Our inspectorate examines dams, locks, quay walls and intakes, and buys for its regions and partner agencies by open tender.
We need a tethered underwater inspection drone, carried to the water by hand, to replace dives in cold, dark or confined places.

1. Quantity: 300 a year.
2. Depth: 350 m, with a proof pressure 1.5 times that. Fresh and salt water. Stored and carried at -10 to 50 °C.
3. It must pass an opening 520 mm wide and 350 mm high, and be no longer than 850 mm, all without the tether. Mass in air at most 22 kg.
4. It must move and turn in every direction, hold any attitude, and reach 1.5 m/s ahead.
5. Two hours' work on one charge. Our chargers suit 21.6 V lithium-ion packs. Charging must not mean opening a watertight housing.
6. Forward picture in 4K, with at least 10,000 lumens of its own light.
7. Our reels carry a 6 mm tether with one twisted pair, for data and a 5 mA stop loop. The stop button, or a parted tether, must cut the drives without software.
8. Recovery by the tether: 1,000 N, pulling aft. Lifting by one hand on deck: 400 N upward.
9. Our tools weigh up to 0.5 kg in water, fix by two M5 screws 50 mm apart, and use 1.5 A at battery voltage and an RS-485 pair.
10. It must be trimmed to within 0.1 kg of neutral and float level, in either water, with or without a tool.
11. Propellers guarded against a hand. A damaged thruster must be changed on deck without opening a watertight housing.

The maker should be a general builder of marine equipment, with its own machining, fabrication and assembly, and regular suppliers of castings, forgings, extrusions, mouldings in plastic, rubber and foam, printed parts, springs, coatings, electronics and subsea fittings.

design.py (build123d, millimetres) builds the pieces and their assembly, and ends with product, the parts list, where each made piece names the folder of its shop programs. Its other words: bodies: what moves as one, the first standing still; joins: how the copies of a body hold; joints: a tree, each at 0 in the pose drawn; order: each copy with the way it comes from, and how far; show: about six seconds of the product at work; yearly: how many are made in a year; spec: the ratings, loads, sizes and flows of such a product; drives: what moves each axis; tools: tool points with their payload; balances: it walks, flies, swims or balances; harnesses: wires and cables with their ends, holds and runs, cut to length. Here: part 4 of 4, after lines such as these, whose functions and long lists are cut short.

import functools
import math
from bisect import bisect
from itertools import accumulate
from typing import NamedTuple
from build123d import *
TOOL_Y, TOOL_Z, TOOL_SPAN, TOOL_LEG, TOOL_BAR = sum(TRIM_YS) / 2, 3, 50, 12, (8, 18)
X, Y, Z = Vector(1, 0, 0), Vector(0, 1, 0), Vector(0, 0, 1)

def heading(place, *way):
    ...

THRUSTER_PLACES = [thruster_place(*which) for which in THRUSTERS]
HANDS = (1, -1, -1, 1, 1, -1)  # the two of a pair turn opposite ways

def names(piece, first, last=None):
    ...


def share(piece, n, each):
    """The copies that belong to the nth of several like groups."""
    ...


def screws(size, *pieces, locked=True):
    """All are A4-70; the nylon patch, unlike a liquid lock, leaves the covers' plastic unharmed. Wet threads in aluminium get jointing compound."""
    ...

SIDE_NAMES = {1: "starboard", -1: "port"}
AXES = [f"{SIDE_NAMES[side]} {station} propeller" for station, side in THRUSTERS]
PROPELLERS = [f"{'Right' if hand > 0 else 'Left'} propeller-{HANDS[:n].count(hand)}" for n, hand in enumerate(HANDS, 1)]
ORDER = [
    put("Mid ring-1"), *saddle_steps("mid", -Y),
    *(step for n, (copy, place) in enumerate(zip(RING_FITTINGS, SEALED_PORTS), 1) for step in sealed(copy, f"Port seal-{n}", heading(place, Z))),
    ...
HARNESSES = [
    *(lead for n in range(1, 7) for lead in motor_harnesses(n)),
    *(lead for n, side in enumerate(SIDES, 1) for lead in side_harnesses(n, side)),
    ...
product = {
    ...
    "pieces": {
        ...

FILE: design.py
        **screws("ISO10642 M4x12", "Rail screw", "Anode screw"), **screws("ISO7380 M4x12", "Frame screw"), **screws("ISO10642 M4x16", "Can screw", "Tool mount screw"),
        **screws("ISO7380 M3x8", "Tray screw", "Board screw", "Spider screw", "Bezel screw", "Pod lid screw"),
        **screws("ISO7380 M3x6", "Bracket screw", "Propeller screw"), **screws("ISO7380 M4x8", "Keel screw", "Fairing screw"), **screws("ISO7380 M4x16", "Cover screw"),
        **screws("ISO7380 M4x25", "Trim screw"), **screws("ISO4762 M2x6", "Camera screw"), **screws("ISO4762 M3x16", "Cold plate screw"), **screws("ISO4762 M3x20", "Thruster screw"),
        **screws("ISO4762 M4x12", "Tub screw", "Flange screw"), **screws("ISO4762 M5x16", "Handle screw", "Pod bolt"),
        **screws("ISO4026 M3x3", "Collar screw"), **screws("ISO7040 M8", "Tow eye nut", locked=False), **screws("INSERT M4x8", "Trim insert", locked=False),
        **screws("STANDOFF M3x8", "Standoff", locked=False), **screws("STANDOFF M3x10", "Cold plate standoff", locked=False),
        **screws("TAPPING 2.9x9.5", "Duct screw", locked=False), **screws("ISO7089 M4", "Tub washer", locked=False),
    },
    "bodies": {"hull": ["Mid ring-1"],
               **{axis: [PROPELLERS[n - 1], *share("Propeller screw", n, 2), *(f"{piece}-{n}" for piece in ("Rotor shaft", "Rotor hub", "Motor rotor", "Shaft collar", "Collar screw"))]
                  for n, axis in enumerate(AXES, 1)}},
    "joins": [
        # The standoffs are self-clinching, the inserts are set hot, and the bow struts are welded before they are anodised
        *([f"{a}-{n}", f"{b}-{n}", how] for n in range(1, 7)
          for a, b, how in (("Motor stator", "Motor base", "glue"), ("Motor rotor", "Rotor hub", "glue"), ("Rotor shaft", "Rotor hub", "press"), ("Duct warning", "Duct", "glue"))),
        *([bush, f"Motor base-{n}", "press"] for n in range(1, 7) for bush in share("Sleeve bearing", n, 2)),
        *([post, base, "press"] for piece, base in (("Standoff", "Tray-1"), ("Cold plate standoff", "Cold plate-1"), ("Trim insert", "Pod tub-1")) for post in names(piece, 1, 4)),
        ["Thermal pad-1", "Cold plate-1", "glue"], ["Leak probe-1", "Cold plate-1", "glue"], ["Leak probe-2", "Tray-1", "glue"],
        *([f"Bow strut-{n}", f"Bow arm-{n}", "weld"] for n in (1, 2)),
        *([module, "Power board-1", "solder"] for module in names("Speed controller", 1, 6)),
        *([module, "Control board-1", "solder"] for module in ("Video processor-1", "Tether modem-1")),
        *([f"{side.title()} {name} float-1", f"Hull tube-{n}", "glue"] for n, name in enumerate(("quarter", "shoulder"), 1) for side in SIDE_NAMES.values()),
        ["Top float-1", "Top cover-1", "glue"], ["Pod float-1", "Pod tub-1", "glue"], ["Keel float-1", "Pod rail-1", "glue"],
        *([block, "Deck-1", "glue"] for block in (*names("Deck float", 1, 2), "Cover float-1")), *([block, "Pod tub-1", "glue"] for block in names("Bilge float", 1, 2)),
        ["Stern float-1", "Stern cap-1", "glue"], ["Deck float-3", "Deck float-2", "glue"], *([f"Can float-{n}", f"Battery can-{n}", "glue"] for n in (1, 2)),
        ["Carabiner-1", "Tow eye-1", "linked"], ["Tether grip-1", "Carabiner-1", "linked"],
    ],
    "joints": [{"name": axis, "type": "hinge", "on": "hull", "moves": axis, "at": list(place.position), "axis": list(heading(place, Z))}
               for axis, place in zip(AXES, THRUSTER_PLACES)],
    # Direct drive: the rated torque gives about 33 N of thrust at 2,600 rpm, and 1.5 m/s ahead is to be tested; the peak is for reversing, the speed is that without load
    "drives": [{"joint": axis, "by": [f"Motor stator-{n}", f"Motor rotor-{n}"], "rated": 0.35, "peak": 0.8, "speed": 4200 * 6} for n, axis in enumerate(AXES, 1)],
    "tools": [{"on": "Tool mount-1", "at": [0, TOOL_Y, TOOL_Z], "payload_kg": 0.5}],  # its lead goes to the accessory socket; trim plates come off for its weight in water
    "balances": True,
    "order": ORDER,
    "harnesses": HARNESSES,
    "show": [{"light": True, "seconds": 0.5},
             *({"move": {axis: 720 * hand * n for axis, hand, n in zip(AXES, HANDS, turns)}, "seconds": 1.2, "steady": True}
               for turns in accumulate([(0, 0, 1, 1, 0, 0), (0.5, 0.5, 0.5, 0.5, -1, -1), (0.35, -0.35, 0.45, -0.45, -1, 1), (1, -1, -0.3, 0.3, 1, -1), (0, 0, -1, -1, 0, 0)],
                                       lambda done, more: [a + b for a, b in zip(done, more)]))],
    "spec": {"grams": 20000, "size": [470, None, None], "depth_m": 350, "volts": 21.6, "watts": 1300, "ip": 68, "run_hours": 2, "use": "outdoor, wet, salt water",
             "celsius": [-10, 50], "loads": [{"on": "Handle-1", "newtons": 400, "way": [0, 0, 1]}, {"on": "Tow eye-1", "newtons": 1000, "way": [0, -1, 0]}]},
}
